Small factories that assemble lamps, displays and control boxes lay glue by hand along seams up to 700 mm long. The beads vary, and one worker is tied to each bench. They need an enclosed, floor-standing automatic dispenser that moves a glue syringe along three axes over the work. One operator loads it from the front, watches it, and changes syringes without tools.

It works an eight-hour shift in a dry, dusty workshop, starting and stopping all the time. Between jobs a few people roll it to another place on a level floor. Local electricians service it with ordinary tools. It is a middle-priced machine: cost matters, but a bead in the wrong place costs the buyer more.

The maker is a small machine builder. It has sheet metal, welding, machining and coating at hand, and regular suppliers of castings, stone, plastics, extrusions, circuit boards and catalogue machine parts.

| Need | Target or limit |
|---|---|
| Needle travel: across, front to back, up | at least 700 x 350 x 80 mm |
| Speed: level, vertical | at least 900, 400 mm/s |
| Payload at the head | 10 kg |
| Repeatability | ±0.02 mm |
| Work that passes under the head | up to 70 mm high |
| Height of the work surface | 650 to 850 mm |
| Room, closed: width, depth, height | at most 1600 x 1700 x 1850 mm |
| Mass | at most 800 kg |
| Supply | 220 V single phase, 1500 W; air at 6 bar |
| Glue | 25 ml syringe, barrel 26 mm, flange 42 x 27 mm, Luer needle |
| Electrical equipment and stopping | IEC 60204-1 |
| Number | 60 a year |

The designer's answer:

**What the head asks of the machine**

The hard combination is 10 kg, 900 mm/s and 0.02 mm over a long, shallow field that the operator must reach from the front. Glue itself makes no force, so the loads are weight, acceleration and crashes. I take 3 m/s² as the everyday acceleration and give the axes some reserve: 800 x 400 x 100 mm of travel, at 1000 mm/s level and 500 mm/s vertical.

**Arm or bridge**

A bridge that travels front to back needs a guide and a drive on each side, kept in step, and both stand where the operator reaches in. A fixed bridge over a moving table avoids that, but it shakes loose work to and fro at 900 mm/s. I choose a low X unit across the back of the bed. Its saddle carries a Y base, and on that a hollow arm runs forward with the Z head on its nose. The front stays clear.

The price is overhang. With the needle fully forward, the payload hangs 656 mm ahead of the X rails' middle: 98 N x 0.656 m = 64 N m. The rails are 130 mm apart with two carriages each, so that adds 64 / 0.13 / 2 = 246 N per carriage. Even all 46 kg that move would add only 1140 N there, and size 20 is rated for over 10 kN. Stiffness governs, not strength. The Y base is therefore a channel 146 wide and 74 high with 10 mm walls, and the arm is 142 x 48 with a rib down its middle.

**The bed**

The X unit needs a flat, steady seat 1.3 m long. A welded steel bed would have to be annealed and then machined on a large mill. A lapped granite bed comes flat from the stone works and doesn't rust. It is 85 mm thick under the work, and a step at the back lifts the X unit by 60 mm. Two pockets underneath save weight; it comes to 382 kg. The X unit's inserts are bonded in blank and then drilled in one set-up, because bonding alone can't place dowel holes to 0.01 mm.

The bed stands on five adjustable pads in a welded frame of 60 x 60 x 3 mm tube. On a level floor four castors of 250 kg carry 690 / 4 = 173 kg each on average. The trade counts on only three of them to bear: 690 / 3 = 230 kg, so close to 250 that the first machine must be weighed, with the front guard that it still lacks, before it is rolled; above 750 kg it needs stronger castors. If one lifts off, two opposite ones can take half the weight each, 345 kg, so the machine mustn't be rolled over steps or door sills. Should a castor still give way, the nearest foot, wound up 20 mm off the floor, catches that corner. Levelling feet take over at work.

**A long screw that must not whirl**

For X I first consider a toothed belt. At about 0.5 MN per unit of strain, 30 N of friction stretches a metre of it by 0.06 mm, three times the repeatability. So all three axes get ground ball screws and servo motors.

The X screw is 20 mm thick with bearings 1087 mm apart. Its speed limit is 15.1e7 x 17.2 / 1087² = 2200 rpm. A lead of 20 mm would need 2700 rpm at 900 mm/s, which is too fast. A lead of 40 needs 1500 rpm even at 1000 mm/s.

The long lead costs thrust. The 1.27 N m motor gives 0.9 x 2π x 1270 / 40 = 180 N. I estimate 46 kg to accelerate, with payload and all that turns: 46 x 3 + 30 = 168 N, just inside the rated thrust. Braking takes 46 x 3 - 30 = 108 N, so nonstop starts and stops average √((168² + 108²) / 2) = 141 N, and it can run all shift. The load's inertia is then some 30 times the rotor's, even with a high-inertia motor. That is the most I would accept, and the drive must be tuned with the payload on.

Y is shorter. A 16 x 20 screw gives 359 N and turns 3000 rpm at 1000 mm/s. Z has a 12 x 10 screw and a 200 W motor with a spring brake. It gives 362 N against about 118 N of hanging weight.

Each motor shares one housing with its bearing pair, and spigot and seat are bored in one set-up. The other end of each screw floats. The seat is 0.6 mm shallower than the pair, so the cap clamps the rings and never lands on the housing.

**Stopping**

Either stop button makes the drives brake at once. X has 539 N at peak torque, so it stops from 1000 mm/s in 46 / 539 = 0.085 s and 43 mm. A safety relay removes the torque after 0.2 s, when the Z brake already holds. That is stop category 1. Past a limit sensor X has only 18 mm before its bumpers. Unbraked it carries 0.5 x 46 x 1² = 23 J, and each pair of bumpers takes 30 J.

**Making sixty a year**

The moving structure is milled from sawn 6061 blocks. An extruded Y base would use 60 x 0.69 = 41 m of profile a year, too little for a die. Dowels and milled shoulders set the rails and housings square. Panels, hood and console are mostly laser-cut steel, bent or rolled, welded and powder coated. Only the hood's two rounded front corners need a press punch. The cabinet panels' screw holes are oversize, to take up the scatter of the welded frame. The console hangs on two pins, one of them in a slot, so that scatter in the stone can't jam it.

Motors, screws, rails, drives, PC, controls and air parts are bought. One small circuit board isolates the operator's signals from the motion card.

**Cables, air and glue**

Two chains bend at 75 mm, over ten diameters of the thickest 7 mm cable. One lies behind the X unit; the other runs beside the Y base and feeds the hollow arm. The glue valve sits in the arm, so besides the syringe only 0.5 m of 4 mm tube, about 2.5 ml, fills and vents at each shot. A valve in the cabinet would fill metres of tube and blur the end of every bead. The syringe slips over a sealed plug and locks by a quarter turn, without tools.

**Assembly and service**

The electrical plate is fitted out on the bench and slid in from the side before the panels close the frame; the devices on its rails snap on there. Then come the granite, the X unit, the Y base and the arm with its Z drive. The hood is lowered over them, and the console goes on last. Each tail bearing is pressed onto its bare screw first, so the force never passes through the fixed pair. The X motor draws back between the end plates and lifts out through a window in the cover. One front door opens to the glue controller and the breaker. All fixing screws take ordinary hexagon keys.

**Check against the brief**

- Travel: met, 800 x 400 x 100 mm, though the front guard may take up to 50 of the 400. The X motor takes up the right end, so the field lies 50 mm left of centre and misses 90 mm of the work plate on the left and 190 mm on the right.
- Speed: met by the sums, 1000 and 500 mm/s.
- Payload: met for the guides at 10 kg; even Z's size 12 carriages get only 98 x 0.121 / 0.04 / 2 = 148 N each, of over 2000 rated. X's thrust is to be tried; if it falls short, the acceleration must come down. I estimate that the needle's height with this payload changes by 0.12 mm over the work plate, against 0.04 mm unloaded. For fine beads the PC must therefore be programmed to correct the height from a table, measured over the plate with the head that is fitted.
- Repeatability: to be tested. One encoder count on X is 0.0003 mm, so friction, play and heat decide. The X screw's far end grows 1073 x 0.0000115 = 0.012 mm per degree, so before release its warming must be worked out and the PC made to correct for it.
- Work height: met, 78 mm. The head's foot doesn't rise with Z and sets this limit. At its lowest the needle stays 2.2 mm above the plate.
- Work surface: met, 765 mm.
- Room: met. Width is 1411 mm over the cleats' screws, and about 1500 with the stowed cord bulging out. Depth is 1523 and height 1643 mm.
- Mass: met, 690 kg by my sum of pieces; the first machine must be weighed.
- Supply: met for 220 V and 6 bar; the power is to be tested. 1000 W of motors at 85% plus 280 W for the rest makes about 1460 W, a thin margin. For a moment, as it nears full speed at peak torque, Y alone gives 3.81 x 314 = 1200 W, so short peaks can pass 1500 W. Each drive is therefore set to limit the driving torque to its rated value, which keeps to the 1460 W; only braking keeps its peak. At 3 m/s² X then has just 180 - 168 = 12 N to spare, on an estimated mass and friction, so that must be tried with the full payload.
- Syringe: met for the barrel, flange and needle. With the plug and piston in it, about 16 ml of the 25 is left for glue. I must ask the buyer whether that is enough.
- IEC 60204-1: missed, by the open front, the isolator's low handle and the white stop cups; the rest is to be tested on the finished machine. The open front is the main weakness: nothing keeps a hand from a moving head, and the needle comes within 60 mm of the line of the stop buttons. Whatever else the risk assessment demands, before release a clear interlocked guard must close the front and stay locked until the axes stand still, with the stop buttons outside it. It must stand right behind them, where it takes only part of the 400 - 350 = 50 mm of spare Y travel; in the hood's sloping opening it would take more than that. I still have to work out how it opens, what carries it, and how its lock and switches join the safety relay. The model doesn't have this guard yet; it still shows the open front. The isolator's handle, 510 mm up, must rise to the standard's 600 mm at least, and the white cups behind the stop buttons must turn yellow.
- Dust: missed. The fans blow workshop air into the cabinet through bare finger guards; they need filters, and the cooling must be worked out with them.
- Sixty a year: met by processes that need almost no tooling.
- Cost: not costed; parts and hours must be priced before release.

design.py (build123d, millimetres) builds the pieces and their assembly, and ends with product, the parts list, where each made piece names the folder of its shop programs. Its other words: bodies: what moves as one, the first standing still; joins: how the copies of a body hold; joints: a tree, each at 0 in the pose drawn; after: joints that move first; holds_by: the pair that keeps a setting, or hand, or load; stops: copies that meet at the end of a range; loops: pins that close a linkage; couples: gears, screws, belts and cables; cables: drawn only; order: each copy with the way it comes from, and how far; show: about six seconds of the product at work; yearly: how many are made in a year; spec: the ratings, loads, sizes and flows of such a product; drives: what moves each axis; tools: tool points with their payload; unit: two parts of one bought reducer or screw. Part 1 of 5:

FILE: design.py
"""Enclosed three-axis glue dispenser: a welded cabinet, a granite base, three ball screw stages and a sheet steel hood."""
import math
from dataclasses import dataclass
from functools import cache

from build123d import *


# ---------------------------------------------------------------- stock
THIN, SHEET, THICK, PLATE = 1.52, 1.9, 3.04, 4.76  # 16, 14 and 11 gauge, 3/16 inch
BEND = {THIN: 1.6, SHEET: 2, THICK: 3.5}  # inside radius on the brake
SEAM = 0.2  # left between pieces that are fitted or welded
PITCH = {3: 0.5, 4: 0.7, 5: 0.8, 6: 1, 8: 1.25, 12: 1.75, 16: 2, 20: 2.5}
TAP_DRILL = {3: 2.5, 4: 3.3, 5: 4.2, 6: 5, 8: 6.8, 16: 14, 20: 17.5}
CLEAR = {3: 3.4, 4: 4.5, 5: 5.5, 6: 6.6, 8: 9, 12: 13.5}
LOOSE = {4: 5.5, 6: 8, 8: 10, 12: 17}  # clearance holes that meet a welded piece, or inserts far apart in the granite
CLINCH = {3: (4.2, 6.3, 1.5), 4: (5.4, 7.9, 2), 5: (6.4, 8.7, 2)}  # self-clinching nuts: hole, outside, height
RIVET_HOLE, RIVET_HEAD, STUD = 9, 1.5, 4  # blind rivet nut M6; self-clinching earth stud M4
SPOTFACE = {3: 6.5, 4: 8, 5: 10, 6: 11}
LEAD_IN = 0.4
DOWEL, DOWEL_LENGTH, DOWEL_IN, DOWEL_SEAT, DOWEL_SLIP = 6, 16, 11, 5.98, 6.03  # ISO 2338; tight in one piece, sliding in the other

# ---------------------------------------------------------------- cabinet
WIDTH, DEPTH = 1380, 885
HALF = WIDTH / 2
TUBE, TUBE_WALL, TUBE_R = 60, 3, 5
LEG_Z, FLOOR_Z, FRAME_TOP = 123, 203, 673
OPENING = FRAME_TOP - TUBE - FLOOR_Z
OPENING_Z = FLOOR_Z + OPENING / 2
INNER_X, INNER_Y = HALF - TUBE, DEPTH - 2 * TUBE
CROSS_X = 230
FOOT_PLATE_T, BEARER_T, CASTOR_PLATE_T = 19.05, 15.88, 9.53
FOOT_X, FOOT_D, FOOT_THREAD, FOOT_LIFT = HALF - TUBE / 2, 100, 20, 20  # wound up: the machine stands on its castors
CASTOR_X, CASTOR_Y, CASTOR_PLATE, CASTOR_HOLES = (510, 460), 43, (110, 85), (84, 64)
CASTOR_Z = FLOOR_Z - TUBE - CASTOR_PLATE_T
WHEEL_D, WHEEL_W, CASTOR_TRAIL, CASTOR_TURN = 100, 32, 35, -65
WHEEL_DROP = CASTOR_Z - WHEEL_D / 2
BEARER, BEARER_TOP, BEARER_PITCH = (110, 70), 655, 56
PANEL_DEEP, PANEL_FIX, PANEL_GAP = 24, 12, 2
LONG_FIX_X, SIDE_FIX_Y = (60, 601), 300
DOOR_X, DOOR_GAP, DOOR_SWING = (INNER_X + TUBE / 2) / 2, 3, 139
DOOR_W = INNER_X - TUBE / 2
KEEPER, CAM_PLAY, DOOR_BUSH = (22, 330), 1, (6.4, 10, 4.5)
LATCH_X, LATCH_Z, LATCH, LATCH_CUT, LATCH_SPINDLE, LATCH_FIX = 76, (303, 521), (28, 88), (24, 80), 28, (-28, 4)
ISOLATOR_X, ISOLATOR_Z, ISOLATOR_WELL, ISOLATOR_DEEP, ISOLATOR_FIX = -490, 510, 93, 28, 48
RECESS_Y, RECESS_Z, RECESS, RECESS_DEEP = 610, 381, (390, 246), 95
AIR_Y, AIR_Z, AIR_PITCH, AIR_OFF, AIR_FIX, AIR_PORT = 655, 427, 60, 40, 44, 14
GLAND_YZ, AIR_OUT_YZ = (490, 315), (470, AIR_Z + AIR_PORT)
FAN, FAN_T, FAN_FIX, FAN_BORE, FAN_Z, LEFT_FAN_Y, RIGHT_FAN_Y = 80, 25, 71.5, 76, 407, (240,), (278, 626)

# ---------------------------------------------------------------- granite base
BASE_Z, TABLE, STEP, STEP_Y = 675, 760, 820, 420
RELIEFS = [(x, 590, 460, 260, 55) for x in (-270, 270)]  # middle, size and depth of the pockets underneath
GROOVE_X, GROOVE = (-450, 0, 450), (44, 120, 22)  # ways for the console's cables
CHAIN_BORE, MOTOR_BORE, HOOD_BORE = (-110, 800, 80), (606, 722, 50), (-600, 790, 44)
LIFT_Y, LIFT_Z = (150, 742), 715
WORK_PLATE, WORK_Y, WORK_FIX, WORK_PINS = (1080, 235), 172, (500, 200), ((-445, 88), (-430, 82))
WORK_SINK, WORK_SINK_DEEP = 9.5, 2.4  # the screws' heads lie under the plate's face, and float with their shanks

# ---------------------------------------------------------------- hood
ROOF, ROOF_R, CORNER_R, CAP_Y, CAP_Z = 1630, 90, 30, -100, 1427
CAP_SEAM = CAP_Y + ROOF_R
POST_W, POST_Y, KINK_Z = 45, 48, 1020
SILL_W, SILL_FIX_Y, SILL_CAP = 36, (50, 370, 500, 800), (30, 14)
CLEAT, CLEAT_PITCH, CLEAT_Y, CLEAT_Z, ROOF_CLEAT = (105, 20, 9.53), 26, (50, 275), 1494, (165, 375)
LAMP_Y, LAMP_Z, LAMP_LENGTH, LAMP_FIX = 160, 1515, 900, 430
BOX_W, BOX_BACK, BOX_Z, BOX_R, BOX_LIP = 1256, 1323, (833, 1040), 20, 6
STRIP, STRIP_FIX, STRIP_Z, STRIP_X, WALL_GAP = (25, 200), 170, 935, (-430, 0, 430), 1
PANEL_Y, PANEL_Z, PANEL_TOP, PANEL_STRIP, PANEL_FIX_X, PANEL_FIX_Z = 585, 1045, 1598, 33, 671, (1063, 1201, 1339, 1477)
MONITOR, MONITOR_Z, MONITOR_BACK, VESA = (512, 305, 14), 1271, (380, 220, 36), 100
GAUGE_X, GAUGE_Z, GAUGE_FIX, KNOB_Z, TOGGLE_XZ = (411, 489), 1369, 49, 1287, (450, 1219)

# ---------------------------------------------------------------- console
CONSOLE_H, CONSOLE_Y, BULGE_Y, BULGE_X, CONSOLE_R = TABLE - BASE_Z, -92, -200, 378, 45
CONSOLE_FIX_X, CONSOLE_PIN_X, CONSOLE_FIX_Z = (-240, -90, 90, 240), (-630, 630), 703  # the screws lie behind the drawer's opening
CONSOLE_SLOT = 11  # the left pin places the console; the right one lies in a slot this long, and only levels it
DRAWER_GAP, DRAWER, DRAWER_Z, DRAWER_TRAVEL = (570, 56), (544, 185, 38), 676, 135
RUNNER, RUNNER_WEB, RUNNER_FIX, RUNNER_Y, KEYBOARD_Y = (180, 12, 20), 5, 128, -100, -130
STOP_XY, CUP_D, CUP_WALL, CUP_DEEP = (335, -65), 70, 2, 30
SWITCH_XY, SWITCH_PLATE, SWITCH_FIX = (528, -46), (164, 60), (146, 46)
ROCKERS, BUTTON_PITCH, BUTTON_D = {"red": (-29, 19, 13), "green": (30, 30, 22)}, 41, 19

# ---------------------------------------------------------------- electrics
MOUNT, MOUNT_Y, MOUNT_FOOT, MOUNT_FIX_X, MOUNT_LUG_Z = (860, 400), 620, 30, (-380, 0, 380), 587
DRIVE, DRIVE_X, DRIVE_Z, DRIVE_FIX = (42, 150, 130), (130, 190, 250), 455, 162
DIN_Z, DIN_RAILS, DIN_EDGE = 495, {"DIN rail": (-190, 400), "Breaker rail": (350, 100)}, 15  # middle and length; the breaker faces the door that opens
DIN_UNITS = {"Breaker": ((350,), 36, 82, 68), "Contactor": ((-355, -305), 45, 78, 86), "Safety relay": ((-250,), 45, 99, 112), "Power supply": ((-190,), 40, 125, 113), "Terminal row": ((-85,), 150, 48, 42)}
FILTER_XZ, FILTER_FIX = (350, 345), 84
BOARD, BOARD_XZ, BOARD_FIX, STANDOFF_LENGTH = (130, 90, 1.6), (-90, 355), (120, 80), 12
STANDOFF = STANDOFF_LENGTH - SHEET
BOARD_PLUGS = {"supply": (-48, -38), "shot": (-32, -38), "light": (-16, -38), "spare 1": (16, -38), "spare 2": (32, -38), "start": (-32, 38), "pause": (-16, 38), "ready": (16, 38), "run": (32, 38), "card": (52, 0)}
EARTH_XZ, EARTH_XY, HOOD_EARTH = (40, 400), (20, 470), (-420, 13)
EARTH_OFF, SIDE_EARTH_Y, DOOR_EARTH_X, PANEL_EARTH_X = 15, 100, (-120, 560), -560  # the studs in the panels' lower flanges
REAR_EARTH_Z, BACK_EARTH_XZ, COVER_EARTH = 240, (-560, 1090), (597, 72)
DUCT, DUCT_Z, DUCT_FIX = (800, 40, 40), 265, 350
PC, PC_XY, PC_FIX = (330, 260, 130), (430, 270), (350, 200)
TIMER, TIMER_XY, TIMER_FIX = (200, 150, 70), (125, 200), (220, 100)  # its display and knobs are just behind the door that opens


# ---------------------------------------------------------------- the three stages
@dataclass(frozen=True)
class Guide:
    """A profile rail and its blocks (ISO 12090), and where they lie in a stage."""
    width: float
    high: float
    pitch: float
    screw: int
    sink: float
    top: float
    block: tuple  # length, steel length, width, height above the seat
    fix: tuple
    length: float
    middle: float
    spread: float
    blocks: tuple


@dataclass(frozen=True)
class Stage:
    """A ball screw drive. X runs along the screw toward the motor, from the fixed bearing's face; Z points away from the bed."""
    name: str
    frame: Plane
    d: int
    lead: int
    thread: float
    rise: float  # of the screw over the bed
    fixed: tuple  # bore, outside, width of the pair
    stub: int
    tail: tuple  # bore, outside, width
    nut: tuple  # body, body length, flange, flange thickness, flats, bolt circle, screw
    nut_at: float
    housing: tuple  # length, half width
    bolts: tuple  # thread, places along, across
    cap: tuple  # between its screws, screw, the chamber that it sits in
    motor: float
    bumper: tuple  # diameter, stud, length
    tail_bumper: tuple
    bumpers: tuple  # across and up, for each
    guide: Guide


@dataclass(frozen=True)
class Chain:
    """A cable chain. X leads from the fixed end's pin toward the bend, Z toward the moving run."""
    name: str
    frame: Plane
    width: float
    high: float
    radius: float
    pitch: float
    links: int
    reach: float  # from the fixed end's pin to the moving one's
    screw: int
    lanes: tuple  # the diameter of each cable in it, along Y


HEAD_X, X_UNIT_Y = -430, 651
X_RANGE, Y_RANGE = (-20, 780), (-336, 64)  # Y lays the needle from the granite's front edge to its step, and keeps it 60 behind the stop buttons' axes
Z_RANGE = (-64, 36)
TOP_SPEED = {"X": 1000, "Y": 1000, "Z": 500}  # mm/s, the limit set in each drive; X's long screw has a steep lead, and so stays under its whirling speed
X_STAGE = Stage("X", Plane((469, X_UNIT_Y, 851), (1, 0, 0), (0, 0, 1)), 20, 40, 1073, 31, (15, 32, 18), 12, (15, 32, 9), (39, 37, 62, 10, 46, 50, 5), -1010, (78, 56), (6, (22, 58), 42), (29, 4, 50), 88,
                (20, 6, 24), (20, 6, 24), ((-46, 10), (46, 10)), Guide(20, 17.5, 60, 5, 8.5, 30, (77.5, 50.5, 44, 4.6), (36, 32), 1020, -514, 65, (-933, -855)))
Y_STAGE = Stage("Y", Plane((HEAD_X, 1152, 934), (0, 1, 0), (0, 0, 1)), 16, 20, 591, 31, (12, 28, 16), 10, (10, 26, 8), (32, 30, 53, 10, 38, 42, 4), -229, (76, 50), (6, (22, 56), 38), (26, 4, 50), 88,
                (20, 6, 24), (20, 6, 24), ((-38, 9), (38, 9)), Guide(15, 15, 60, 4, 5.3, 28, (61.4, 39.4, 34, 4.3), (26, 26), 586, -297, 44, (-211, -111)))
Z_STAGE = Stage("Z", Plane((HEAD_X, 434, 1007), (0, 0, 1), (0, -1, 0)), 12, 10, 152, 18, (8, 22, 14), 6, (8, 16, 5), (24, 22, 40, 8, 30, 32, 4), -69, (72, 32), (5, (16, 42), 25), (21, 3, 38), 101,
                (15, 4, 6), (12, 4, 17), ((-14, 22.5), (14, 22.5)), Guide(12, 8, 25, 3, 4.5, 13, (34.7, 21.7, 27, 3), (15, 20), 200, -40, 48, (-51, -11)))
STAGES = X_STAGE, Y_STAGE, Z_STAGE
MOTOR, SPIGOT, MOTOR_FIX, SHAFT, SHAFT_LENGTH, MOTOR_FLANGE = 60, 50, 49.5, 14, 30, 6.5  # 60 frame: bolt circle 70
REAR_WALL, SHOULDER, CAP_T, PILOT, LOCK_NUT, STUB_LENGTH, COUPLING = 10, 3, 6, 4, 11, 13, (30, 30)
NIP = 0.6  # a bearing pair stands so far out of its seat, more than its rings can lack in width: the cap clamps them, and never lands
CIRCLIP = {8: (0.8, 7.6, 0.9), 10: (1, 9.6, 1.1), 15: (1, 14.3, 1.1)}  # DIN 471: the ring's thickness, its groove's diameter and width
NUT_PLAY, NIPPLE = 0.5, (6, 3)  # a ball nut finds the screw's line in its bore, and is tightened there; flush grease nipples
BLOCK_GRIP = {"X": 7, "Y": 21, "Z": 27}  # under the heads of the blocks' screws
SENSOR, SENSOR_FIX = (24, 8, 8), 12
SADDLE, SADDLE_U, SADDLE_POST, SADDLE_BRIDGE, SADDLE_LIP = (146, 220, 14), -899, (14, 24), (116, 26), (10, 5)
SADDLE_BOLTS_U, RAIL_STOP_U, RAIL_STOP_OUT = (44, 22), (-450, 0, 450), 3.5
X_BRACKET, Z_BRACKET = (38, 70, 62, 6), (22, 22, 16, 32)  # thick, half width, screws across, up
TAILS, TAIL_TOP = {"X": (30, 56, 30, 46), "Y": (20, 50, 20, 31)}, 22  # thick, half width, bolts, dowels
TAIL_BOLT = 7  # the bolts stand close behind the bumpers' face, so that a crash has little leverage on them
X_UNIT, END_T, END_GAP, GUARD_H, GUARD_FOOT, COVER_LIP, COVER_RETURN = (1296, 188, 65), 12, 82, 28, 14, 16, 8
END_FIX, COVER_FIX, GUARD_FIX = (49, 64), 78, (9, 20)
X_WINDOWS = ((465, 0, 50, 100), (590, 4, 160, 116))  # the second runs out at the end: the motor draws back between the end plates, and lifts out through it
Y_BASE, Y_BASE_FLOOR, Y_BASE_WALL, Y_SHOULDER = (687, 146, 74), 15, 10, 3
Y_SENSOR_STEP = 14  # the arm passes over the sensors outside their free zone (IEC 60947-5-2), and only the flag comes near
Y_CARRIAGE, KEEL, ARM_BOLTS = (136, 124, 33), 22, (50, 44)
ARM, ARM_FRONT, ARM_Z, ARM_WALL, ARM_FLOOR, ARM_RIB, ARM_NOSE, ARM_END = (595, 142, 48), -688, 30, 10, 8, 12, 22, 12
LID_FRONT, LID_FIX, LID_NOTCH, RIB_GAP, PORT = -605, (-585, -342, -112), (-302, -157), -420, (80, 28)
VALVE, VALVE_U, VALVE_FIX, TUBE_HOLE = (62, 30, 28), -552, 76, (-632, 56, 8)  # the glue valve lies in the arm, and its tube leaves by the left wall
NOSE_FIX, NOSE_DOWEL, NOSE_Z = (50, 26), 60, 988
Z_BACK, Z_BACK_U, Z_SHOULDER, Z_LIP = (200, 146, 12), -40, 2, (4.5, 2)
Z_FOOT, Z_FOOT_BOSS, Z_FOOT_WELL, Z_FOOT_FIX, Z_FOOT_DOWEL = (77.5, 146, 12), (90, 62, 12), (54, 46), 32, 16
Z_FLOAT = 1  # the tail bearing floats so far over the floor of its seat
Z_SLIDE, WING, WING_U, EAR, SLIDE_W = (-69, 28, 63), 90, -44, (13, 14), (32, 42)
TOOL_PLATE, TOOL_TOP, TOOL_FIX, TOOL_WINDOW, TOOL_ROWS = (124, 180, 12), 30, (83.5, (19, -35)), (60, 3), (40, -82, 20, 5)
HOLDER, HOLDER_EARS, HOLDER_Z, SYRINGE_OUT, TONGUE = (34, 59, 40), (106, 10, 30), 920, 35, 3
BARREL, BARREL_FLANGE, SYRINGE_PLATE, NEEDLE_Z = (26, 23, 70), (42, 27, 2.9), (50, 48), 831
PLUG_FIT, PLUG_LENGTH, PLUG_LEAD_IN, SEAL, SEAL_GROOVE = 0.06, 9, 0.8, (19.5, 2), (19.8, 2.6)  # the holder's plug enters the barrel, and carries the O-ring
SPACER, SYRINGE_FIX, SYRINGE_TURN = (3.2, 6, 3), ((-12.6, 18.1), (12.6, -18.1)), 110  # the spacers end the barrel's quarter turn
HEAD_COVER, HEAD_FRONT, HEAD_Z, HEAD_R, HEAD_WAIST = (107, 335), 385, 855, 25, (79, 172)
HEAD_SLOT, HEAD_VENTS, HEAD_PORT = (5.5, 13, 220), (71, 286, 46, 6.5, 9), (44, 320, 34)
HEAD_SIDE_FIX, HEAD_FRONT_FIX = ((73, 188), (73, 22), (57, 6), (30, 6)), (45, 6)
TRAY_Z, TRAY_Y, TRAY, TRAY_FIX = 853, (900, 1170), (62, 70), 200
X_CHAIN_Y, Y_CHAIN_X, CHAIN_WALL, CHAIN_BAR, CHAIN_FIX = 820, HEAD_X - 106, 2.5, 3, 0.65
X_CHAIN = Chain("X", Plane((100, X_CHAIN_Y, STEP), (1, 0, 0), (0, 0, 1)), 70, 38, 75, 40, 19, -360, 5, (6, 4, 4, 6, 7, 4, 7, 6, 4))
Y_CHAIN = Chain("Y", Plane((Y_CHAIN_X, 940, TRAY_Z + SHEET), (0, 1, 0), (0, 0, 1)), 50, 22, 75, 38, 13, 110, 4, X_CHAIN.lanes[5::-1])  # its radius is over ten diameters of the thickest cable
CHAINS, LANE_GAP = (X_CHAIN, Y_CHAIN), 1.2
SHELF, SHELF_WINDOW, SHELF_FIX = (100, 76), (34, 38, 62), 44
TIE, TIE_STRAP, TIE_HEAD, TIE_EYE, TIE_Y = 14, (3.6, 1.2), (6.4, 8.8, 4.6), (4.4, 1.8), (890, 1030, 1170)  # each tie holds three cables up under the Y base

UP, DOWN, LEFT, RIGHT, FRONT, BACK = (0, 0, 1), (0, 0, -1), (-1, 0, 0), (1, 0, 0), (0, -1, 0), (0, 1, 0)
BOTH = (-1, 1)
CUT = Mode.SUBTRACT
LOW = (Align.CENTER, Align.CENTER, Align.MIN)


# ---------------------------------------------------------------- features
def at(origin, z=UP, x=None):
    return Location(Plane(origin, x_dir=x, z_dir=z))


def span(size, middle=0):
    return middle - size / 2, middle + size / 2


def corners(a, b, middle=(0, 0)):
    return [(middle[0] + i * a / 2, middle[1] + j * b / 2) for i in BOTH for j in BOTH]


def block(x, y, z, mode=Mode.ADD):
    with Locations((min(x), min(y), min(z))):
        Box(*(abs(b - a) for a, b in (x, y, z)), align=Align.MIN, mode=mode)


def rods(d, points, way, length, mode=Mode.ADD):
    with Locations(*[at(p, way) for p in points]):
        Cylinder(d / 2, length, align=LOW, mode=mode)


def drill(d, points, way, depth):
    rods(d, points, way, depth, CUT)


def tap(d, points, way, depth):
    """A blind thread, and the tap drill's run beyond it."""
    drill(d, points, way, depth)
    drill(TAP_DRILL[d], points, way, depth + math.ceil(3 * PITCH[d]))


def dowel_seat(points, way):
    """Reamed, with the drill's run beyond it."""
    drill(DOWEL_SEAT, points, way, DOWEL_IN + 1)
    drill(5.8, points, way, DOWEL_IN + 3)


def counterbore(d, points, way, through, grip):
    """For a socket screw whose head bears `grip` above the far face."""
    drill(CLEAR[d], points, way, through)
    drill(SPOTFACE[d], points, way, through - grip)


def seat(d, point, way, depth):
    """A bored seat with its lead-in."""
    drill(d, [point], way, depth)
    with Locations(at(point, way)):
        Cone(d / 2 + LEAD_IN, d / 2, LEAD_IN, align=LOW, mode=CUT)


def turned(profile, axis=Axis.Z):
    """Revolves (radius, along) points about Z or X."""
    with BuildSketch(Plane.XZ) as section:
        with BuildLine():
            Polyline(*[(r, h) if axis == Axis.Z else (h, r) for r, h in profile], close=True)
        make_face()
    revolve(section.sketch, axis)


def ring(bore, outside, start, end, axis=Axis.Z):
    turned([(bore / 2, start), (outside / 2, start), (outside / 2, end), (bore / 2, end)], axis)


def run(path, radii):
    """Lines through the points, with a radius at each inner one."""
    edges, last = [], Vector(path[0])
    for a, b, c, r in zip(path, path[1:], path[2:], radii):
        a, b, c = Vector(a), Vector(b), Vector(c)
        u, v = (a - b).normalized(), (c - b).normalized()
        half = math.radians(u.get_angle(v)) / 2
        p, q = b + u * (r / math.tan(half)), b + v * (r / math.tan(half))
        if (p - last).length > 1e-6:
            edges.append(Edge.make_line(last, p))
        if r:
            edges.append(Edge.make_three_point_arc(p, b + (u + v).normalized() * (r / math.sin(half) - r), q))
        last = q
    return edges + ([Edge.make_line(last, path[-1])] if (Vector(path[-1]) - last).length > 1e-6 else [])


def outline(path):
    """A face through (x, y) or (x, y, corner radius) points; the first corner is sharp."""
    return Face(Wire(run([p[:2] for p in [*path, path[0]]], [p[2] if len(p) > 2 else 0 for p in path[1:]])))


def strip(path, t):
    """The section of a bent strip that lies to the left of the path. A third number is that bend's inside radius."""
    near = [Vector(p[:2]) for p in path]
    ways = [(b - a).normalized() for a, b in zip(near, near[1:])]
    left = [Vector(-w.Y, w.X) for w in ways]
    far = [p + (m + n) * (t / (1 + m.dot(n))) for p, m, n in zip(near, left[:1] + left, left + left[-1:])]
    bends = [(p[2] if len(p) > 2 else BEND[t], u.cross(v).Z > 0) for p, u, v in zip(path[1:], ways, ways[1:])]
    sides = run(near, [r + t * turn for r, turn in bends]) + run(far, [r + t * (not turn) for r, turn in bends])
    return Face(Wire(sides + [Edge.make_line(near[k], far[k]) for k in (0, -1)]))


def prism(section, axis, extent, mode=Mode.ADD):
    """Extrudes a section along "x" (drawn as y, z), "y" (as x, z) or "z" (as x, y)."""
    plane, way = {"x": (Plane.YZ, RIGHT), "y": (Plane.XZ, BACK), "z": (Plane.XY, UP)}[axis]
    extrude(Pos(Vector(way) * min(extent)) * (plane * section), abs(extent[1] - extent[0]), dir=way, mode=mode)


def oblong(w, h, r=0, middle=(0, 0)):
    (x0, x1), (y0, y1) = span(w, middle[0]), span(h, middle[1])
    return Face(Wire(run([(middle[0], y0), (x1, y0), (x1, y1), (x0, y1), (x0, y0), (middle[0], y0)], [r] * 4)))


def pan(w, h, deep, t):
    """Four flanges folded toward -Z from a face on z = 0, with relieved, closed corners."""
    zone = BEND[t] + t
    for axis, a, b in (("y", w / 2, h / 2), ("x", h / 2, w / 2)):
        prism(strip([(a, -deep), (a, 0), (-a, 0), (-a, -deep)], t), axis, (zone - b, b - zone))
        for side in BOTH:
            prism(oblong(t, deep - zone - t, 0, (side * (a - t / 2), -(deep + zone + t) / 2)), axis, (t + SEAM - b, b - t - SEAM))


def on_face(points, z=0):
    return [(x, y, z) for x, y in points]


# ---------------------------------------------------------------- welded frame
def tube(length):
    prism(oblong(TUBE, TUBE, TUBE_R), "x", span(length))
    prism(oblong(TUBE - 2 * TUBE_WALL, TUBE - 2 * TUBE_WALL, TUBE_R - TUBE_WALL), "x", span(length), CUT)


def make_leg():
    with BuildPart() as leg:
        tube(FRAME_TOP - LEG_Z - FOOT_PLATE_T)
    return leg.part


def make_long_rail():
    with BuildPart() as rail:
        tube(2 * INNER_X)
        drill(RIVET_HOLE, [(side * x, PANEL_FIX - TUBE / 2, TUBE / 2) for x in LONG_FIX_X for side in BOTH], DOWN, TUBE_WALL)
    return rail.part


def make_side_rail():
    with BuildPart() as rail:
        tube(INNER_Y)
        drill(RIVET_HOLE, [(side * SIDE_FIX_Y, PANEL_FIX - TUBE / 2, TUBE / 2) for side in BOTH], DOWN, TUBE_WALL)
    return rail.part


def make_mullion():
    with BuildPart() as mullion:
        tube(OPENING)
        drill(4.2, [(0, 0, TUBE / 2)], DOWN, TUBE_WALL)  # vent
    return mullion.part


def make_foot_plate():
    with BuildPart() as plate:
        with BuildSketch():
            RectangleRounded(TUBE, TUBE, TUBE_R)
            Circle(FOOT_THREAD / 2, mode=CUT)
        extrude(amount=FOOT_PLATE_T)
    return plate.part


def make_castor_plate():
    with BuildPart() as plate:
        with BuildSketch():
            RectangleRounded(*CASTOR_PLATE, 4)
            with GridLocations(*CASTOR_HOLES, 2, 2):
                Circle(8 / 2, mode=CUT)
        extrude(amount=CASTOR_PLATE_T)
    return plate.part


def make_bearer():
    with BuildPart() as plate:
        with BuildSketch():
            RectangleRounded(*BEARER, 3)
            with Locations((-BEARER_PITCH / 2, 0)):
                Circle(16 / 2, mode=CUT)
            with Locations((BEARER_PITCH / 2, 0)):
                Circle(LOOSE[12] / 2, mode=CUT)
        extrude(amount=-BEARER_T)
    return plate.part


FLOOR_SCREWS = {"Mounting plate": [(x, MOUNT_Y + MOUNT_FOOT - 12) for x in MOUNT_FIX_X], "PC": corners(*PC_FIX, PC_XY), "Glue controller": corners(*TIMER_FIX, TIMER_XY)}


def make_floor():
    with BuildPart() as floor:
        pan(2 * INNER_X, INNER_Y, PANEL_DEEP, SHEET)
        drill(CLINCH[4][0], [(x, y - DEPTH / 2, 0) for points in FLOOR_SCREWS.values() for x, y in points], DOWN, SHEET)
        drill(STUD, [(EARTH_XY[0], EARTH_XY[1] - DEPTH / 2, 0)], DOWN, SHEET)
        with BuildSketch():  # the fans' outlet
            with Locations((-420, -230)), GridLocations(14, 0, 16, 1):
                SlotOverall(120, 6, rotation=90)
        extrude(amount=-SHEET, mode=CUT)
    return floor.part


def make_keeper():
    with BuildPart() as keeper:
        with BuildSketch():
            RectangleRounded(*KEEPER, 2)
        extrude(amount=-THICK)
    return keeper.part


def make_plate_lug():
    with BuildPart() as lug:
        block(span(40), (-14, FRAME_TOP - TUBE - MOUNT_LUG_Z), (-PLATE, 0))
        drill(4, [(0, 0, 0)], DOWN, PLATE)
    return lug.part


# ---------------------------------------------------------------- panels and door: seen from outside, the outer face on z = 0
PANEL_H = OPENING - 2 * RIVET_HEAD  # the flanges bear on the rivet nuts' heads, and spring to take up the frame's tolerance
SIDE_MID = DEPTH / 2


def panel(w, h, fixings, earth, d=LOOSE[6]):
    pan(w, h, PANEL_DEEP, THIN)
    drill(STUD, [(earth, -h / 2, -EARTH_OFF)], BACK, THIN)
    for side in BOTH:
        drill(d, [(x, side * h / 2, -PANEL_FIX) for x in fixings], (0, -side, 0), THIN)


def fan_opening(x):
    drill(FAN_BORE, [(x, FAN_Z - OPENING_Z, 0)], DOWN, THIN)
    drill(CLEAR[4], on_face(corners(FAN_FIX, FAN_FIX, (x, FAN_Z - OPENING_Z))), DOWN, THIN)


def make_left_panel():
    with BuildPart() as side:
        panel(INNER_Y - 2 * PANEL_GAP, PANEL_H, (-SIDE_FIX_Y, SIDE_FIX_Y), SIDE_MID - SIDE_EARTH_Y)
        fan_opening(SIDE_MID - LEFT_FAN_Y[0])
        prism(oblong(RECESS[0] - 2 * THIN, RECESS[1] - 2 * THIN, 3, (SIDE_MID - RECESS_Y, RECESS_Z - OPENING_Z)), "z", (-THIN, 0), CUT)
    return side.part


def make_right_panel():
    with BuildPart() as side:
        panel(INNER_Y - 2 * PANEL_GAP, PANEL_H, (-SIDE_FIX_Y, SIDE_FIX_Y), SIDE_EARTH_Y - SIDE_MID)
        for y in RIGHT_FAN_Y:
            fan_opening(y - SIDE_MID)
    return side.part


def make_rear_panel():
    with BuildPart() as rear:
        with BuildSketch():
            RectangleRounded(DOOR_W - 2 * PANEL_GAP, OPENING - 2 * PANEL_GAP, 3)
            with GridLocations(DOOR_W - STRIP[0], STRIP_FIX, 2, 2):
                Circle(LOOSE[4] / 2, mode=CUT)
        extrude(amount=-SHEET)
        drill(STUD, [(0, REAR_EARTH_Z - OPENING_Z, 0)], DOWN, SHEET)
    return rear.part


def make_switch_door():
    with BuildPart() as door:
        panel(DOOR_W - 2 * PANEL_GAP, PANEL_H, [DOOR_X - x for x in LONG_FIX_X], DOOR_X + DOOR_EARTH_X[0])
        prism(oblong(ISOLATOR_WELL - 2 * THIN, ISOLATOR_WELL - 2 * THIN, 2, (ISOLATOR_X + DOOR_X, ISOLATOR_Z - OPENING_Z)), "z", (-THIN, 0), CUT)
    return door.part


def make_door():
    with BuildPart() as door:
        panel(DOOR_W - 2 * DOOR_GAP, OPENING - 2 * DOOR_GAP, [LONG_FIX_X[1] - DOOR_X], DOOR_EARTH_X[1] - DOOR_X, DOOR_BUSH[1] + 0.4)
        for z in LATCH_Z:
            prism(oblong(*LATCH_CUT, 0, (LATCH_X - DOOR_X, z - OPENING_Z)), "z", (-THIN, 0), CUT)
    return door.part


def make_air_recess():
    """Its outer face looks into the cabinet; X runs to the rear."""
    with BuildPart() as recess:
        pan(*RECESS, RECESS_DEEP, THIN)
        drill(CLEAR[5], on_face(corners(AIR_PITCH, AIR_FIX, (AIR_Y - RECESS_Y, AIR_Z - RECESS_Z))), DOWN, THIN)
        drill(16.3, [(y - RECESS_Y, z - RECESS_Z, 0) for y, z in (GLAND_YZ, AIR_OUT_YZ)], DOWN, THIN)
    return recess.part


def make_switch_recess():
    with BuildPart() as recess:
        pan(ISOLATOR_WELL, ISOLATOR_WELL, ISOLATOR_DEEP, THIN)
        drill(CLEAR[4], on_face(corners(ISOLATOR_FIX, ISOLATOR_FIX)), DOWN, THIN)
        drill(10.5, [(0, 0, 0)], DOWN, THIN)
    return recess.part


DIN_SCREWS = [(x + side * (length / 2 - DIN_EDGE), DIN_Z) for x, length in DIN_RAILS.values() for side in BOTH]
DRIVE_SCREWS = [(x, DRIVE_Z + side * DRIVE_FIX / 2) for x in DRIVE_X for side in BOTH]
FILTER_SCREWS = [(FILTER_XZ[0] + side * FILTER_FIX / 2, FILTER_XZ[1]) for side in BOTH]
BOARD_HOLES = [(i * BOARD_FIX[0] / 2, j * BOARD_FIX[1] / 2) for i in (-1, 0, 1) for j in BOTH]
BOARD_SCREWS = [(BOARD_XZ[0] + x, BOARD_XZ[1] + z) for x, z in BOARD_HOLES]
DUCT_SCREWS = [(x, DUCT_Z) for x in (-DUCT_FIX, 0, DUCT_FIX)]


def make_mounting_plate():
    """Stands on z = 0 with its face on y = 0."""
    with BuildPart() as plate:
        prism(strip([(0, MOUNT[1]), (0, 0), (MOUNT_FOOT, 0)], SHEET), "x", span(MOUNT[0]))
        drill(CLEAR[4], [(x, y - MOUNT_Y, 0) for x, y in FLOOR_SCREWS["Mounting plate"]], UP, SHEET)
        for d, points in ((CLINCH[4][0], DIN_SCREWS + DRIVE_SCREWS + FILTER_SCREWS + DUCT_SCREWS), (STUD, [EARTH_XZ]), (CLINCH[3][0], BOARD_SCREWS), (LOOSE[4], [(side * CROSS_X, MOUNT_LUG_Z) for side in BOTH])):
            drill(d, [(x, 0, z - FLOOR_Z) for x, z in points], BACK, SHEET)
    return plate.part


def make_io_board():
    with BuildPart() as board:
        with BuildSketch():
            Rectangle(*BOARD[:2])
            with Locations(*BOARD_HOLES):
                Circle(3.2 / 2, mode=CUT)
        extrude(amount=BOARD[2])
    return board.part


WORK_SCREWS = [(i * WORK_FIX[0], j * WORK_FIX[1] / 2) for i in (-1, 0, 1) for j in BOTH]
WORK_T = 4.76


def make_work_plate():
    with BuildPart() as plate:
        with BuildSketch():
            RectangleRounded(*WORK_PLATE, 3)
            with Locations(*WORK_PINS):
                Circle(8.5 / 2, mode=CUT)
        extrude(amount=WORK_T)
        with Locations(*on_face(WORK_SCREWS, WORK_T)):
            CounterBoreHole(LOOSE[4] / 2, WORK_SINK / 2, WORK_SINK_DEEP)
    return plate.part


# ---------------------------------------------------------------- hood
WALL_X = HALF - THIN  # inner face of a side wall
POST_PATH = [(0, 0), (POST_Y, KINK_Z - TABLE), (POST_Y, CAP_Z - TABLE)]


def make_right_wall():
    """The outer face on x = 0, the origin at the front of its lower edge."""
    top, step = ROOF - TABLE, STEP - TABLE
    with BuildPart() as wall:
        prism(strip([(0, 0), (0, top, ROOF_R - THIN), (-ROOF_R, top)], THIN), "y", (CAP_SEAM, DEPTH))
        prism(outline([*POST_PATH, (CAP_SEAM, CAP_Z - TABLE), (CAP_SEAM, 0)]), "x", (-THIN, 0), CUT)
        block((-THIN, 0), (STEP_Y - 1, DEPTH), (0, step), CUT)
        drill(CLEAR[6], [(0, y, CLEAT_Z - TABLE + side * CLEAT_PITCH / 2) for y in CLEAT_Y for side in BOTH], LEFT, THIN)
    return wall.part


def make_left_wall():
    with BuildPart() as wall:
        add(mirror(make_right_wall(), Plane.YZ, mode=Mode.PRIVATE))
    return wall.part


def make_roof():
    """The origin lies on its top, over the cabinet's front."""
    with BuildPart() as roof:
        prism(strip([(DEPTH, 0), (CAP_Y, 0, ROOF_R - THIN), (CAP_Y, CAP_Z - ROOF), (CAP_Y + 20, CAP_Z - ROOF)], THIN), "x", span(WIDTH - 2 * ROOF_R))
        drill(CLEAR[6], [(i * ROOF_CLEAT[0] + j * CLEAT_PITCH / 2, ROOF_CLEAT[1], 0) for i in BOTH for j in BOTH], DOWN, THIN)
    return roof.part


def cap_form(inset):
    """A block with the cap's rounded edges, `inset` under its outer face. The rounds' axes cross at the origin."""
    margin, low = 150, ROOF - ROOF_R - CAP_Z + 150
    with BuildPart() as form:
        block(span(2 * (ROOF_R + margin - inset), -margin), span(2 * (ROOF_R + margin - inset), -margin), (-low, ROOF_R - inset))
        fillet(form.edges().group_by(Axis.Z)[-1], ROOF_R - inset)
        fillet(form.edges().filter_by(Axis.Z), CORNER_R - inset)
    return form.part


def make_cap_corner():
    outer, inner = cap_form(0), cap_form(THIN)
    with BuildPart() as corner:
        add(outer)
        add(inner, mode=CUT)
        block((0, ROOF), (0, ROOF), (CAP_Z + ROOF_R - ROOF, ROOF), Mode.INTERSECT)
    return corner.part


def make_post():
    foot = SHEET + 2 * SEAM
    with BuildPart() as post:
        prism(strip([*POST_PATH[:0:-1], (POST_Y * foot / (KINK_Z - TABLE), foot)], THIN), "x", span(POST_W - THIN))
    return post.part


def sill_height(y):
    return STEP if y > STEP_Y else TABLE


def make_sill():
    step = STEP - TABLE
    with BuildPart() as sill:
        prism(strip([(1, 0), (STEP_Y - 1, 0), (STEP_Y - 1, step), (DEPTH - 8, step)], SHEET), "x", span(SILL_W))
        drill(LOOSE[6], [(0, y, sill_height(y) - TABLE) for y in SILL_FIX_Y], UP, SHEET)
    return sill.part


def make_lamp_rail():
    with BuildPart() as rail:
        prism(strip([(-25, 20), (-25, 0), (25, 0), (25, 20)], SHEET), "x", span(2 * WALL_X))
        drill(CLINCH[4][0], [(side * LAMP_FIX, 0, 0) for side in BOTH], UP, SHEET)
        drill(STUD, [(HOOD_EARTH[0], 25, HOOD_EARTH[1])], FRONT, SHEET)
    return rail.part


PANEL_STRIP_Z = (PANEL_FIX_Z[0] + PANEL_FIX_Z[-1]) / 2


def make_panel_strip():
    with BuildPart() as piece:
        with BuildSketch():
            Rectangle(PANEL_STRIP, 2 * (PANEL_STRIP_Z - PANEL_Z))
            with Locations(*[(PANEL_FIX_X - WALL_X + PANEL_STRIP / 2, z - PANEL_STRIP_Z) for z in PANEL_FIX_Z]):
                Circle(LOOSE[4] / 2, mode=CUT)
        extrude(amount=SHEET)
    return piece.part


def make_wall_strip():
    with BuildPart() as piece:
        with BuildSketch():
            Rectangle(*STRIP)
            with GridLocations(0, STRIP_FIX, 1, 2):
                Circle(4 / 2, mode=CUT)
        extrude(amount=-PLATE)
    return piece.part


def make_cleat():
    with BuildPart() as cleat:
        with BuildSketch():
            RectangleRounded(*CLEAT[:2], 5)
            with GridLocations(CLEAT_PITCH, 0, 2, 1):
                Circle(CLEAR[6] / 2, mode=CUT)
        extrude(amount=CLEAT[2])
    return cleat.part


BACK_SCREWS = [(i * (WALL_X - STRIP[0] / 2), STRIP_Z + j * STRIP_FIX / 2) for i in BOTH for j in BOTH] + [(x + j * STRIP_FIX / 2, ROOF - THIN - STRIP[0] / 2) for x in STRIP_X for j in BOTH]
BOX_H, BOX_MID = BOX_Z[1] - BOX_Z[0], sum(BOX_Z) / 2


def make_back_wall():
    """Seen from behind; the origin lies on the granite."""
    x, top, r = WALL_X - WALL_GAP, ROOF - THIN - WALL_GAP - STEP, ROOF_R - THIN - WALL_GAP
    with BuildPart() as wall:
        prism(outline([(-x, WALL_GAP), (x, WALL_GAP), (x, top, r), (-x, top, r)]), "z", (-THICK, 0))
        prism(oblong(BOX_W - 2 * BOX_LIP, BOX_H - 2 * BOX_LIP, 6, (0, BOX_MID - STEP)), "z", (-THICK, 0), CUT)
        drill(LOOSE[4], [(x, z - STEP, 0) for x, z in BACK_SCREWS], DOWN, THICK)
        drill(STUD, [(-BACK_EARTH_XZ[0], BACK_EARTH_XZ[1] - STEP, 0)], DOWN, THICK)
    return wall.part


def make_rear_box():
    deep, r = BOX_BACK - DEPTH, BOX_R - THIN
    with BuildPart() as box:
        prism(strip([(0, -BOX_H / 2), (deep, -BOX_H / 2, r), (deep, BOX_H / 2, r), (0, BOX_H / 2)], THIN), "x", span(BOX_W - 2 * THIN))
    return box.part


def make_box_end():
    deep = BOX_BACK - DEPTH
    with BuildPart() as end:
        prism(outline([(0, -BOX_H / 2), (deep, -BOX_H / 2, BOX_R), (deep, BOX_H / 2, BOX_R), (0, BOX_H / 2)]), "x", span(THIN))
    return end.part


GAUGE_SCREWS = [(x + GAUGE_FIX / 2 * math.sin(math.radians(a)), GAUGE_Z + GAUGE_FIX / 2 * math.cos(math.radians(a))) for x in GAUGE_X for a in (0, 120, 240)]
STRIP_SCREWS = [(side * PANEL_FIX_X, z) for side in BOTH for z in PANEL_FIX_Z]


def make_monitor_panel():
    """Its face on y = 0, its lower edge on z = 0."""
    x, top = WALL_X - WALL_GAP, PANEL_TOP - PANEL_Z
    with BuildPart() as piece:
        prism(strip([(0, top), (0, 0), (25, 0)], SHEET), "x", (-x, x))
        for side in BOTH:
            prism(outline([(side * x, top - 60), (side * x, top), (side * (x - 30), top)]), "y", (0, SHEET), CUT)
        prism(oblong(MONITOR_BACK[0] + 6, MONITOR_BACK[1] + 6, 6, (0, MONITOR_Z - PANEL_Z)), "y", (0, SHEET), CUT)
        drill(STUD, [(PANEL_EARTH_X, EARTH_OFF, 0)], UP, SHEET)
        for d, points in ((CLINCH[4][0], STRIP_SCREWS), (CLEAR[3], GAUGE_SCREWS), (41, [(x, GAUGE_Z) for x in GAUGE_X]),
                          (30.5, [(x, KNOB_Z) for x in GAUGE_X]), (12.3, [TOGGLE_XZ])):
            drill(d, [(x, 0, z - PANEL_Z) for x, z in points], BACK, SHEET)
    return piece.part


def make_monitor_bridge():
    inner, back = MONITOR_BACK[0] / 2 + 8, MONITOR_BACK[2] - SHEET
    with BuildPart() as bridge:
        prism(strip([(-inner - 25, 0), (-inner, 0), (-inner, back), (inner, back), (inner, 0), (inner + 25, 0)], SHEET), "z", span(VESA + 30))
        drill(CLEAR[4], [(x, back, z) for x, z in corners(VESA, VESA)], BACK, SHEET)  # VESA 100
    return bridge.part


# ---------------------------------------------------------------- console: the origin lies on its top, at the granite
def console_path(r):
    """Along the outside, from left to right; r is what a bend's radius falls short of the outer one."""
    half = [(HALF, -PLATE), (HALF, CONSOLE_Y, CONSOLE_R - r), (BULGE_X, CONSOLE_Y, CONSOLE_R), (BULGE_X, BULGE_Y, CONSOLE_R - r)]
    return [(-p[0], *p[1:]) for p in half] + half[::-1]

SWITCH_SCREWS = [p for side in BOTH for p in corners(*SWITCH_FIX, (side * SWITCH_XY[0], SWITCH_XY[1]))]


def make_console_top():
    with BuildPart() as top:
        prism(outline(console_path(0)), "z", (-SHEET, 0))
        drill(CUP_D - 2 * CUP_WALL, [(side * STOP_XY[0], STOP_XY[1], 0) for side in BOTH], DOWN, SHEET)
        for side in BOTH:
            prism(oblong(SWITCH_FIX[0] - 20, SWITCH_FIX[1] - 8, 3, (side * SWITCH_XY[0], SWITCH_XY[1])), "z", (-SHEET, 0), CUT)
        drill(CLINCH[3][0], on_face(SWITCH_SCREWS), DOWN, SHEET)
    return top.part


def make_console_skirt():
    with BuildPart() as skirt:
        prism(strip(console_path(THIN), THIN), "z", (-CONSOLE_H, -SHEET))
        block(span(DRAWER_GAP[0]), (BULGE_Y, BULGE_Y + THIN), (-CONSOLE_H, DRAWER_GAP[1] - CONSOLE_H), CUT)
    return skirt.part


def make_console_back():
    hole_x, slot_x = CONSOLE_PIN_X
    z = CONSOLE_FIX_Z - TABLE
    with BuildPart() as back:
        block(span(WIDTH), (-PLATE, 0), (-CONSOLE_H, 0))
        drill(LOOSE[8], [(x, 0, z) for x in CONSOLE_FIX_X], FRONT, PLATE)
        drill(CLEAR[DOWEL], [(hole_x, 0, z)], FRONT, PLATE)
        with BuildSketch(Plane.XZ):
            with Locations((slot_x, z)):
                SlotOverall(CONSOLE_SLOT, CLEAR[DOWEL])
        extrude(amount=PLATE, mode=CUT)
        for x in GROOVE_X:
            prism(oblong(GROOVE[0], 2 * GROOVE[2], 4, (x, -CONSOLE_H)), "y", (-PLATE, 0), CUT)
    return back.part


RUNNER_Z = DRAWER_Z + 21
CHEEK_X = DRAWER[0] / 2 + RUNNER[1]


def make_console_cheek():
    with BuildPart() as cheek:
        block(span(SHEET), (BULGE_Y + THIN, -PLATE), (-CONSOLE_H, -SHEET))
        drill(CLEAR[4], [(-SHEET / 2, RUNNER_Y + side * RUNNER_FIX / 2, RUNNER_Z - TABLE) for side in BOTH], RIGHT, SHEET)
    return cheek.part


def make_stop_cup():
    with BuildPart() as cup:
        ring(CUP_D - 2 * CUP_WALL, CUP_D, 0, CUP_DEEP - SHEET)
    return cup.part


def make_cup_floor():
    with BuildPart() as floor:
        with BuildSketch():
            Circle(CUP_D / 2 + 2)
            Circle(22.3 / 2, mode=CUT)  # IEC 60947-5-1, D22
        extrude(amount=-SHEET)
    return floor.part


def switch_plate():
    prism(oblong(*SWITCH_PLATE, 4), "z", (0, THIN))
    drill(CLEAR[3], on_face(corners(*SWITCH_FIX)), UP, THIN)


def make_rocker_plate():
    with BuildPart() as plate:
        switch_plate()
        for x, w, h in ROCKERS.values():
            block(span(w + SEAM, x), span(h + SEAM), (0, THIN), CUT)
    return plate.part


def make_button_plate():
    with BuildPart() as plate:
        switch_plate()
        drill(BUTTON_D + SEAM, [(k * BUTTON_PITCH, 0, 0) for k in (-1, 0, 1)], UP, THIN)
    return plate.part


DRAWER_Y = BULGE_Y + DRAWER[1] / 2
GROMMET, GROMMET_AT = (10, 14, 18, 2), (0, DRAWER[1] / 2, -16)  # bore, hole, flange and its thickness


def make_drawer():
    """Upside down, as it is folded."""
    with BuildPart() as drawer:
        pan(*DRAWER, THIN)
        for side in BOTH:
            drill(CLEAR[4], [(side * DRAWER[0] / 2, RUNNER_Y - DRAWER_Y + j * RUNNER_FIX / 2, DRAWER_Z - RUNNER_Z) for j in BOTH], (-side, 0, 0), THIN)
        drill(GROMMET[1], [GROMMET_AT], FRONT, THIN)  # for the keyboard's lead
        block(span(GROMMET[1] - 1.2), span(2 * THIN, DRAWER[1] / 2), (-DRAWER[2], GROMMET_AT[2]), CUT)  # the grommet snaps in from the rim
    return drawer.part


# ---------------------------------------------------------------- pieces that each stage has, in the stage's directions
def cap_screws(s):
    return corners(s.cap[0], s.cap[0])


def nut_screws(s):
    return corners(s.nut[5] * math.cos(math.radians(30)), s.nut[5] * math.sin(math.radians(30)))


def housing_bolts(s):
    return [(u, side * s.bolts[2]) for u in s.bolts[1] for side in BOTH]


def housing_dowels(s):
    return [(sum(s.bolts[1]) / 2, side * s.bolts[2]) for side in BOTH]


def tail_bolts(s):
    return [(-s.thread - TAIL_BOLT, side * TAILS[s.name][2]) for side in BOTH]


def tail_dowels(s):
    return [(-s.thread - TAILS[s.name][0] / 2, side * TAILS[s.name][3]) for side in BOTH]


def rail_holes(g):
    count = int((g.length - 12) // g.pitch) + 1
    return [(k - (count - 1) / 2) * g.pitch for k in range(count)]


def rail_screws(s):
    return [(s.guide.middle + u, side * s.guide.spread) for side in BOTH for u in rail_holes(s.guide)]


def block_screws(s):
    return [p for u in s.guide.blocks for side in BOTH for p in corners(*s.guide.fix, (u, side * s.guide.spread))]


def across(u, points):
    return [(u, v, w) for v, w in points]


HOUSING_TOP, HOUSING_FOOT, WINDOW, WINDOW_R = MOTOR / 2 + 1, 20, 36, 9


def housing_bores(s):
    """From the motor's face in: diameter, from, to, and whether it is a seat."""
    length, outside, floor, chamber = s.housing[0], s.fixed[1], s.fixed[2] - NIP, s.cap[2]
    pilot = [(SPIGOT, length, floor, True)] if chamber == SPIGOT else [(SPIGOT, length, length - PILOT, True), (chamber, length - PILOT, floor, False)]
    return [*pilot, (outside, floor, 0, True), (outside - 4, 0, -SHOULDER, False)]


def motor_housing(s):
    (length, half), floor, stud = s.housing, s.fixed[2] - NIP, s.bumper[1]
    top, foot = (MOTOR / 2, MOTOR / 2) if s is Z_STAGE else (HOUSING_TOP, HOUSING_FOOT)
    with BuildPart() as housing:
        block((-SHOULDER, length), (-half, half), (-s.rise, foot))
        if s is Z_STAGE:
            block((length - REAR_WALL, length), (-half, half), (-MOTOR / 2, top))
        else:
            block((-SHOULDER, length), span(2 * HOUSING_TOP), (foot, top))
        room = length - REAR_WALL - floor
        prism(oblong(room, WINDOW, WINDOW_R, (floor + room / 2, 0)), "z", (-s.rise, top), CUT)  # for the coupling's key
        for d, start, end, fits in housing_bores(s):
            if fits:
                seat(d, (start, 0, 0), LEFT, start - end)
            else:
                drill(d, [(start, 0, 0)], LEFT, start - end)
        drill(CLEAR[s.cap[1]], across(-SHOULDER, cap_screws(s)), RIGHT, SHOULDER + floor)
        if s is Z_STAGE:
            drill(4, across(length, corners(MOTOR_FIX, MOTOR_FIX)[::2]), LEFT, REAR_WALL)
            tap(4, across(length, corners(MOTOR_FIX, MOTOR_FIX)[1::2]), LEFT, 12)
        else:
            tap(4, across(length, corners(MOTOR_FIX, MOTOR_FIX)), LEFT, 12)
        tap(stud, across(-SHOULDER, s.bumpers), RIGHT, 2 * stud)
        counterbore(s.bolts[0], on_face(housing_bolts(s), foot), DOWN, foot + s.rise, 40)
        dowel_seat(on_face(housing_dowels(s), -s.rise), UP)
    return housing.part


def bearing_cap(s):
    """Drawn against the outer rings by screws through the housing's front; it stays clear of the housing, and so clamps the pair."""
    pitch, d, _ = s.cap
    with BuildPart() as cap:
        with BuildSketch():
            RectangleRounded(pitch + 2 * d, pitch + 2 * d, d)
            Circle(s.fixed[1] / 2 - 2, mode=CUT)
            with Locations(*cap_screws(s)):
                Circle(d / 2, mode=CUT)
        extrude(amount=CAP_T)
    return cap.part


def tail_support(s):
    (thick, half, bolts, dowels), stud = TAILS[s.name], s.tail_bumper[1]
    with BuildPart() as support:
        block((-thick, 0), (-half, half), (-s.rise, TAIL_TOP))
        seat(s.tail[1], (0, 0, 0), LEFT, thick)
        tap(stud, across(0, s.bumpers), LEFT, 2 * stud)
        counterbore(6, [(-TAIL_BOLT, side * bolts, TAIL_TOP) for side in BOTH], DOWN, TAIL_TOP + s.rise, 45)
        dowel_seat([(-thick / 2, side * dowels, -s.rise) for side in BOTH], UP)
    return support.part


def make_x_motor_housing():
    return motor_housing(X_STAGE)


def make_y_motor_housing():
    return motor_housing(Y_STAGE)


def make_z_motor_housing():
    return motor_housing(Z_STAGE)


def make_x_bearing_cap():
    return bearing_cap(X_STAGE)


def make_y_bearing_cap():
    return bearing_cap(Y_STAGE)


def make_z_bearing_cap():
    return bearing_cap(Z_STAGE)


def make_x_nut_bracket():
    """The nut's flange bears on z = 0; X lies across the stage. Its shoulders reach over the rails, and meet the tail's bumpers."""
    thick, half, screws, up = X_BRACKET
    right = [(34, -27, 4), (53, -2, 9), (half, -2, 3), (half, SADDLE_BRIDGE[1], 3)]
    with BuildPart() as bracket:
        prism(outline([(0, right[0][1]), *right, *[(-p[0], *p[1:]) for p in right[::-1]]]), "z", (-thick, 0))
        seat(X_STAGE.nut[0] + NUT_PLAY, (0, 0, 0), DOWN, thick)
        tap(5, on_face(nut_screws(X_STAGE)), DOWN, 15)
        counterbore(5, [(side * screws, up, 0) for side in BOTH], DOWN, thick, 20)
    return bracket.part


def make_z_nut_bracket():
    thick, half, screws, front = Z_BRACKET
    with BuildPart() as bracket:
        prism(outline([(-half, front), (-half, -16, 3), (half, -16, 3), (half, front)]), "z", (-thick, 0))
        seat(Z_STAGE.nut[0] + NUT_PLAY, (0, 0, 0), DOWN, thick)
        tap(4, on_face(nut_screws(Z_STAGE)), DOWN, 11)
        tap(5, [(side * screws, front, -thick / 2) for side in BOTH], FRONT, 11)
    return bracket.part


def make_x_tail_support():
    return tail_support(X_STAGE)


def make_y_tail_support():
    return tail_support(Y_STAGE)


# ---------------------------------------------------------------- X unit
SADDLE_LOW = X_STAGE.guide.top - X_STAGE.rise
SADDLE_TOP = SADDLE_LOW + SADDLE[2] + SADDLE_POST[1]
POST_V = (SADDLE[1] - SADDLE_POST[0]) / 2
SADDLE_BOLTS = [(side * u, end * POST_V) for end, u in zip(BOTH, SADDLE_BOLTS_U) for side in BOTH]
SADDLE_DOWELS = [(0, side * POST_V) for side in BOTH]
RAIL_STOPS = [(X_STAGE.guide.middle + u, (X_STAGE.guide.width + DOWEL) / 2 - X_STAGE.guide.spread) for u in RAIL_STOP_U]  # the front rail is pushed against these pins
FLAG, FLAG_FIX, FLAG_EDGE = (24, 9), 14, 5.5
X_FLAG_H, FLAG_H = 37, 22
# A limit sensor trips so far past the end of the stroke. X then has 18 to brake in, Y and Z 1. Two bumpers at each end of X and Y give 9 before metal meets,
# and take 30 J: all that either axis holds at full speed and load, even unbraked. Z's pairs stop the slide short of the cover's slot end, and the nut short of the foot.
OVERRUN = 1


def sensor_places(flag_at, flag_long, travel, home):
    """Limit, home and limit."""
    return [flag_at + u for u in (travel[0] - flag_long / 2 - OVERRUN, home, travel[1] + flag_long / 2 + OVERRUN)]
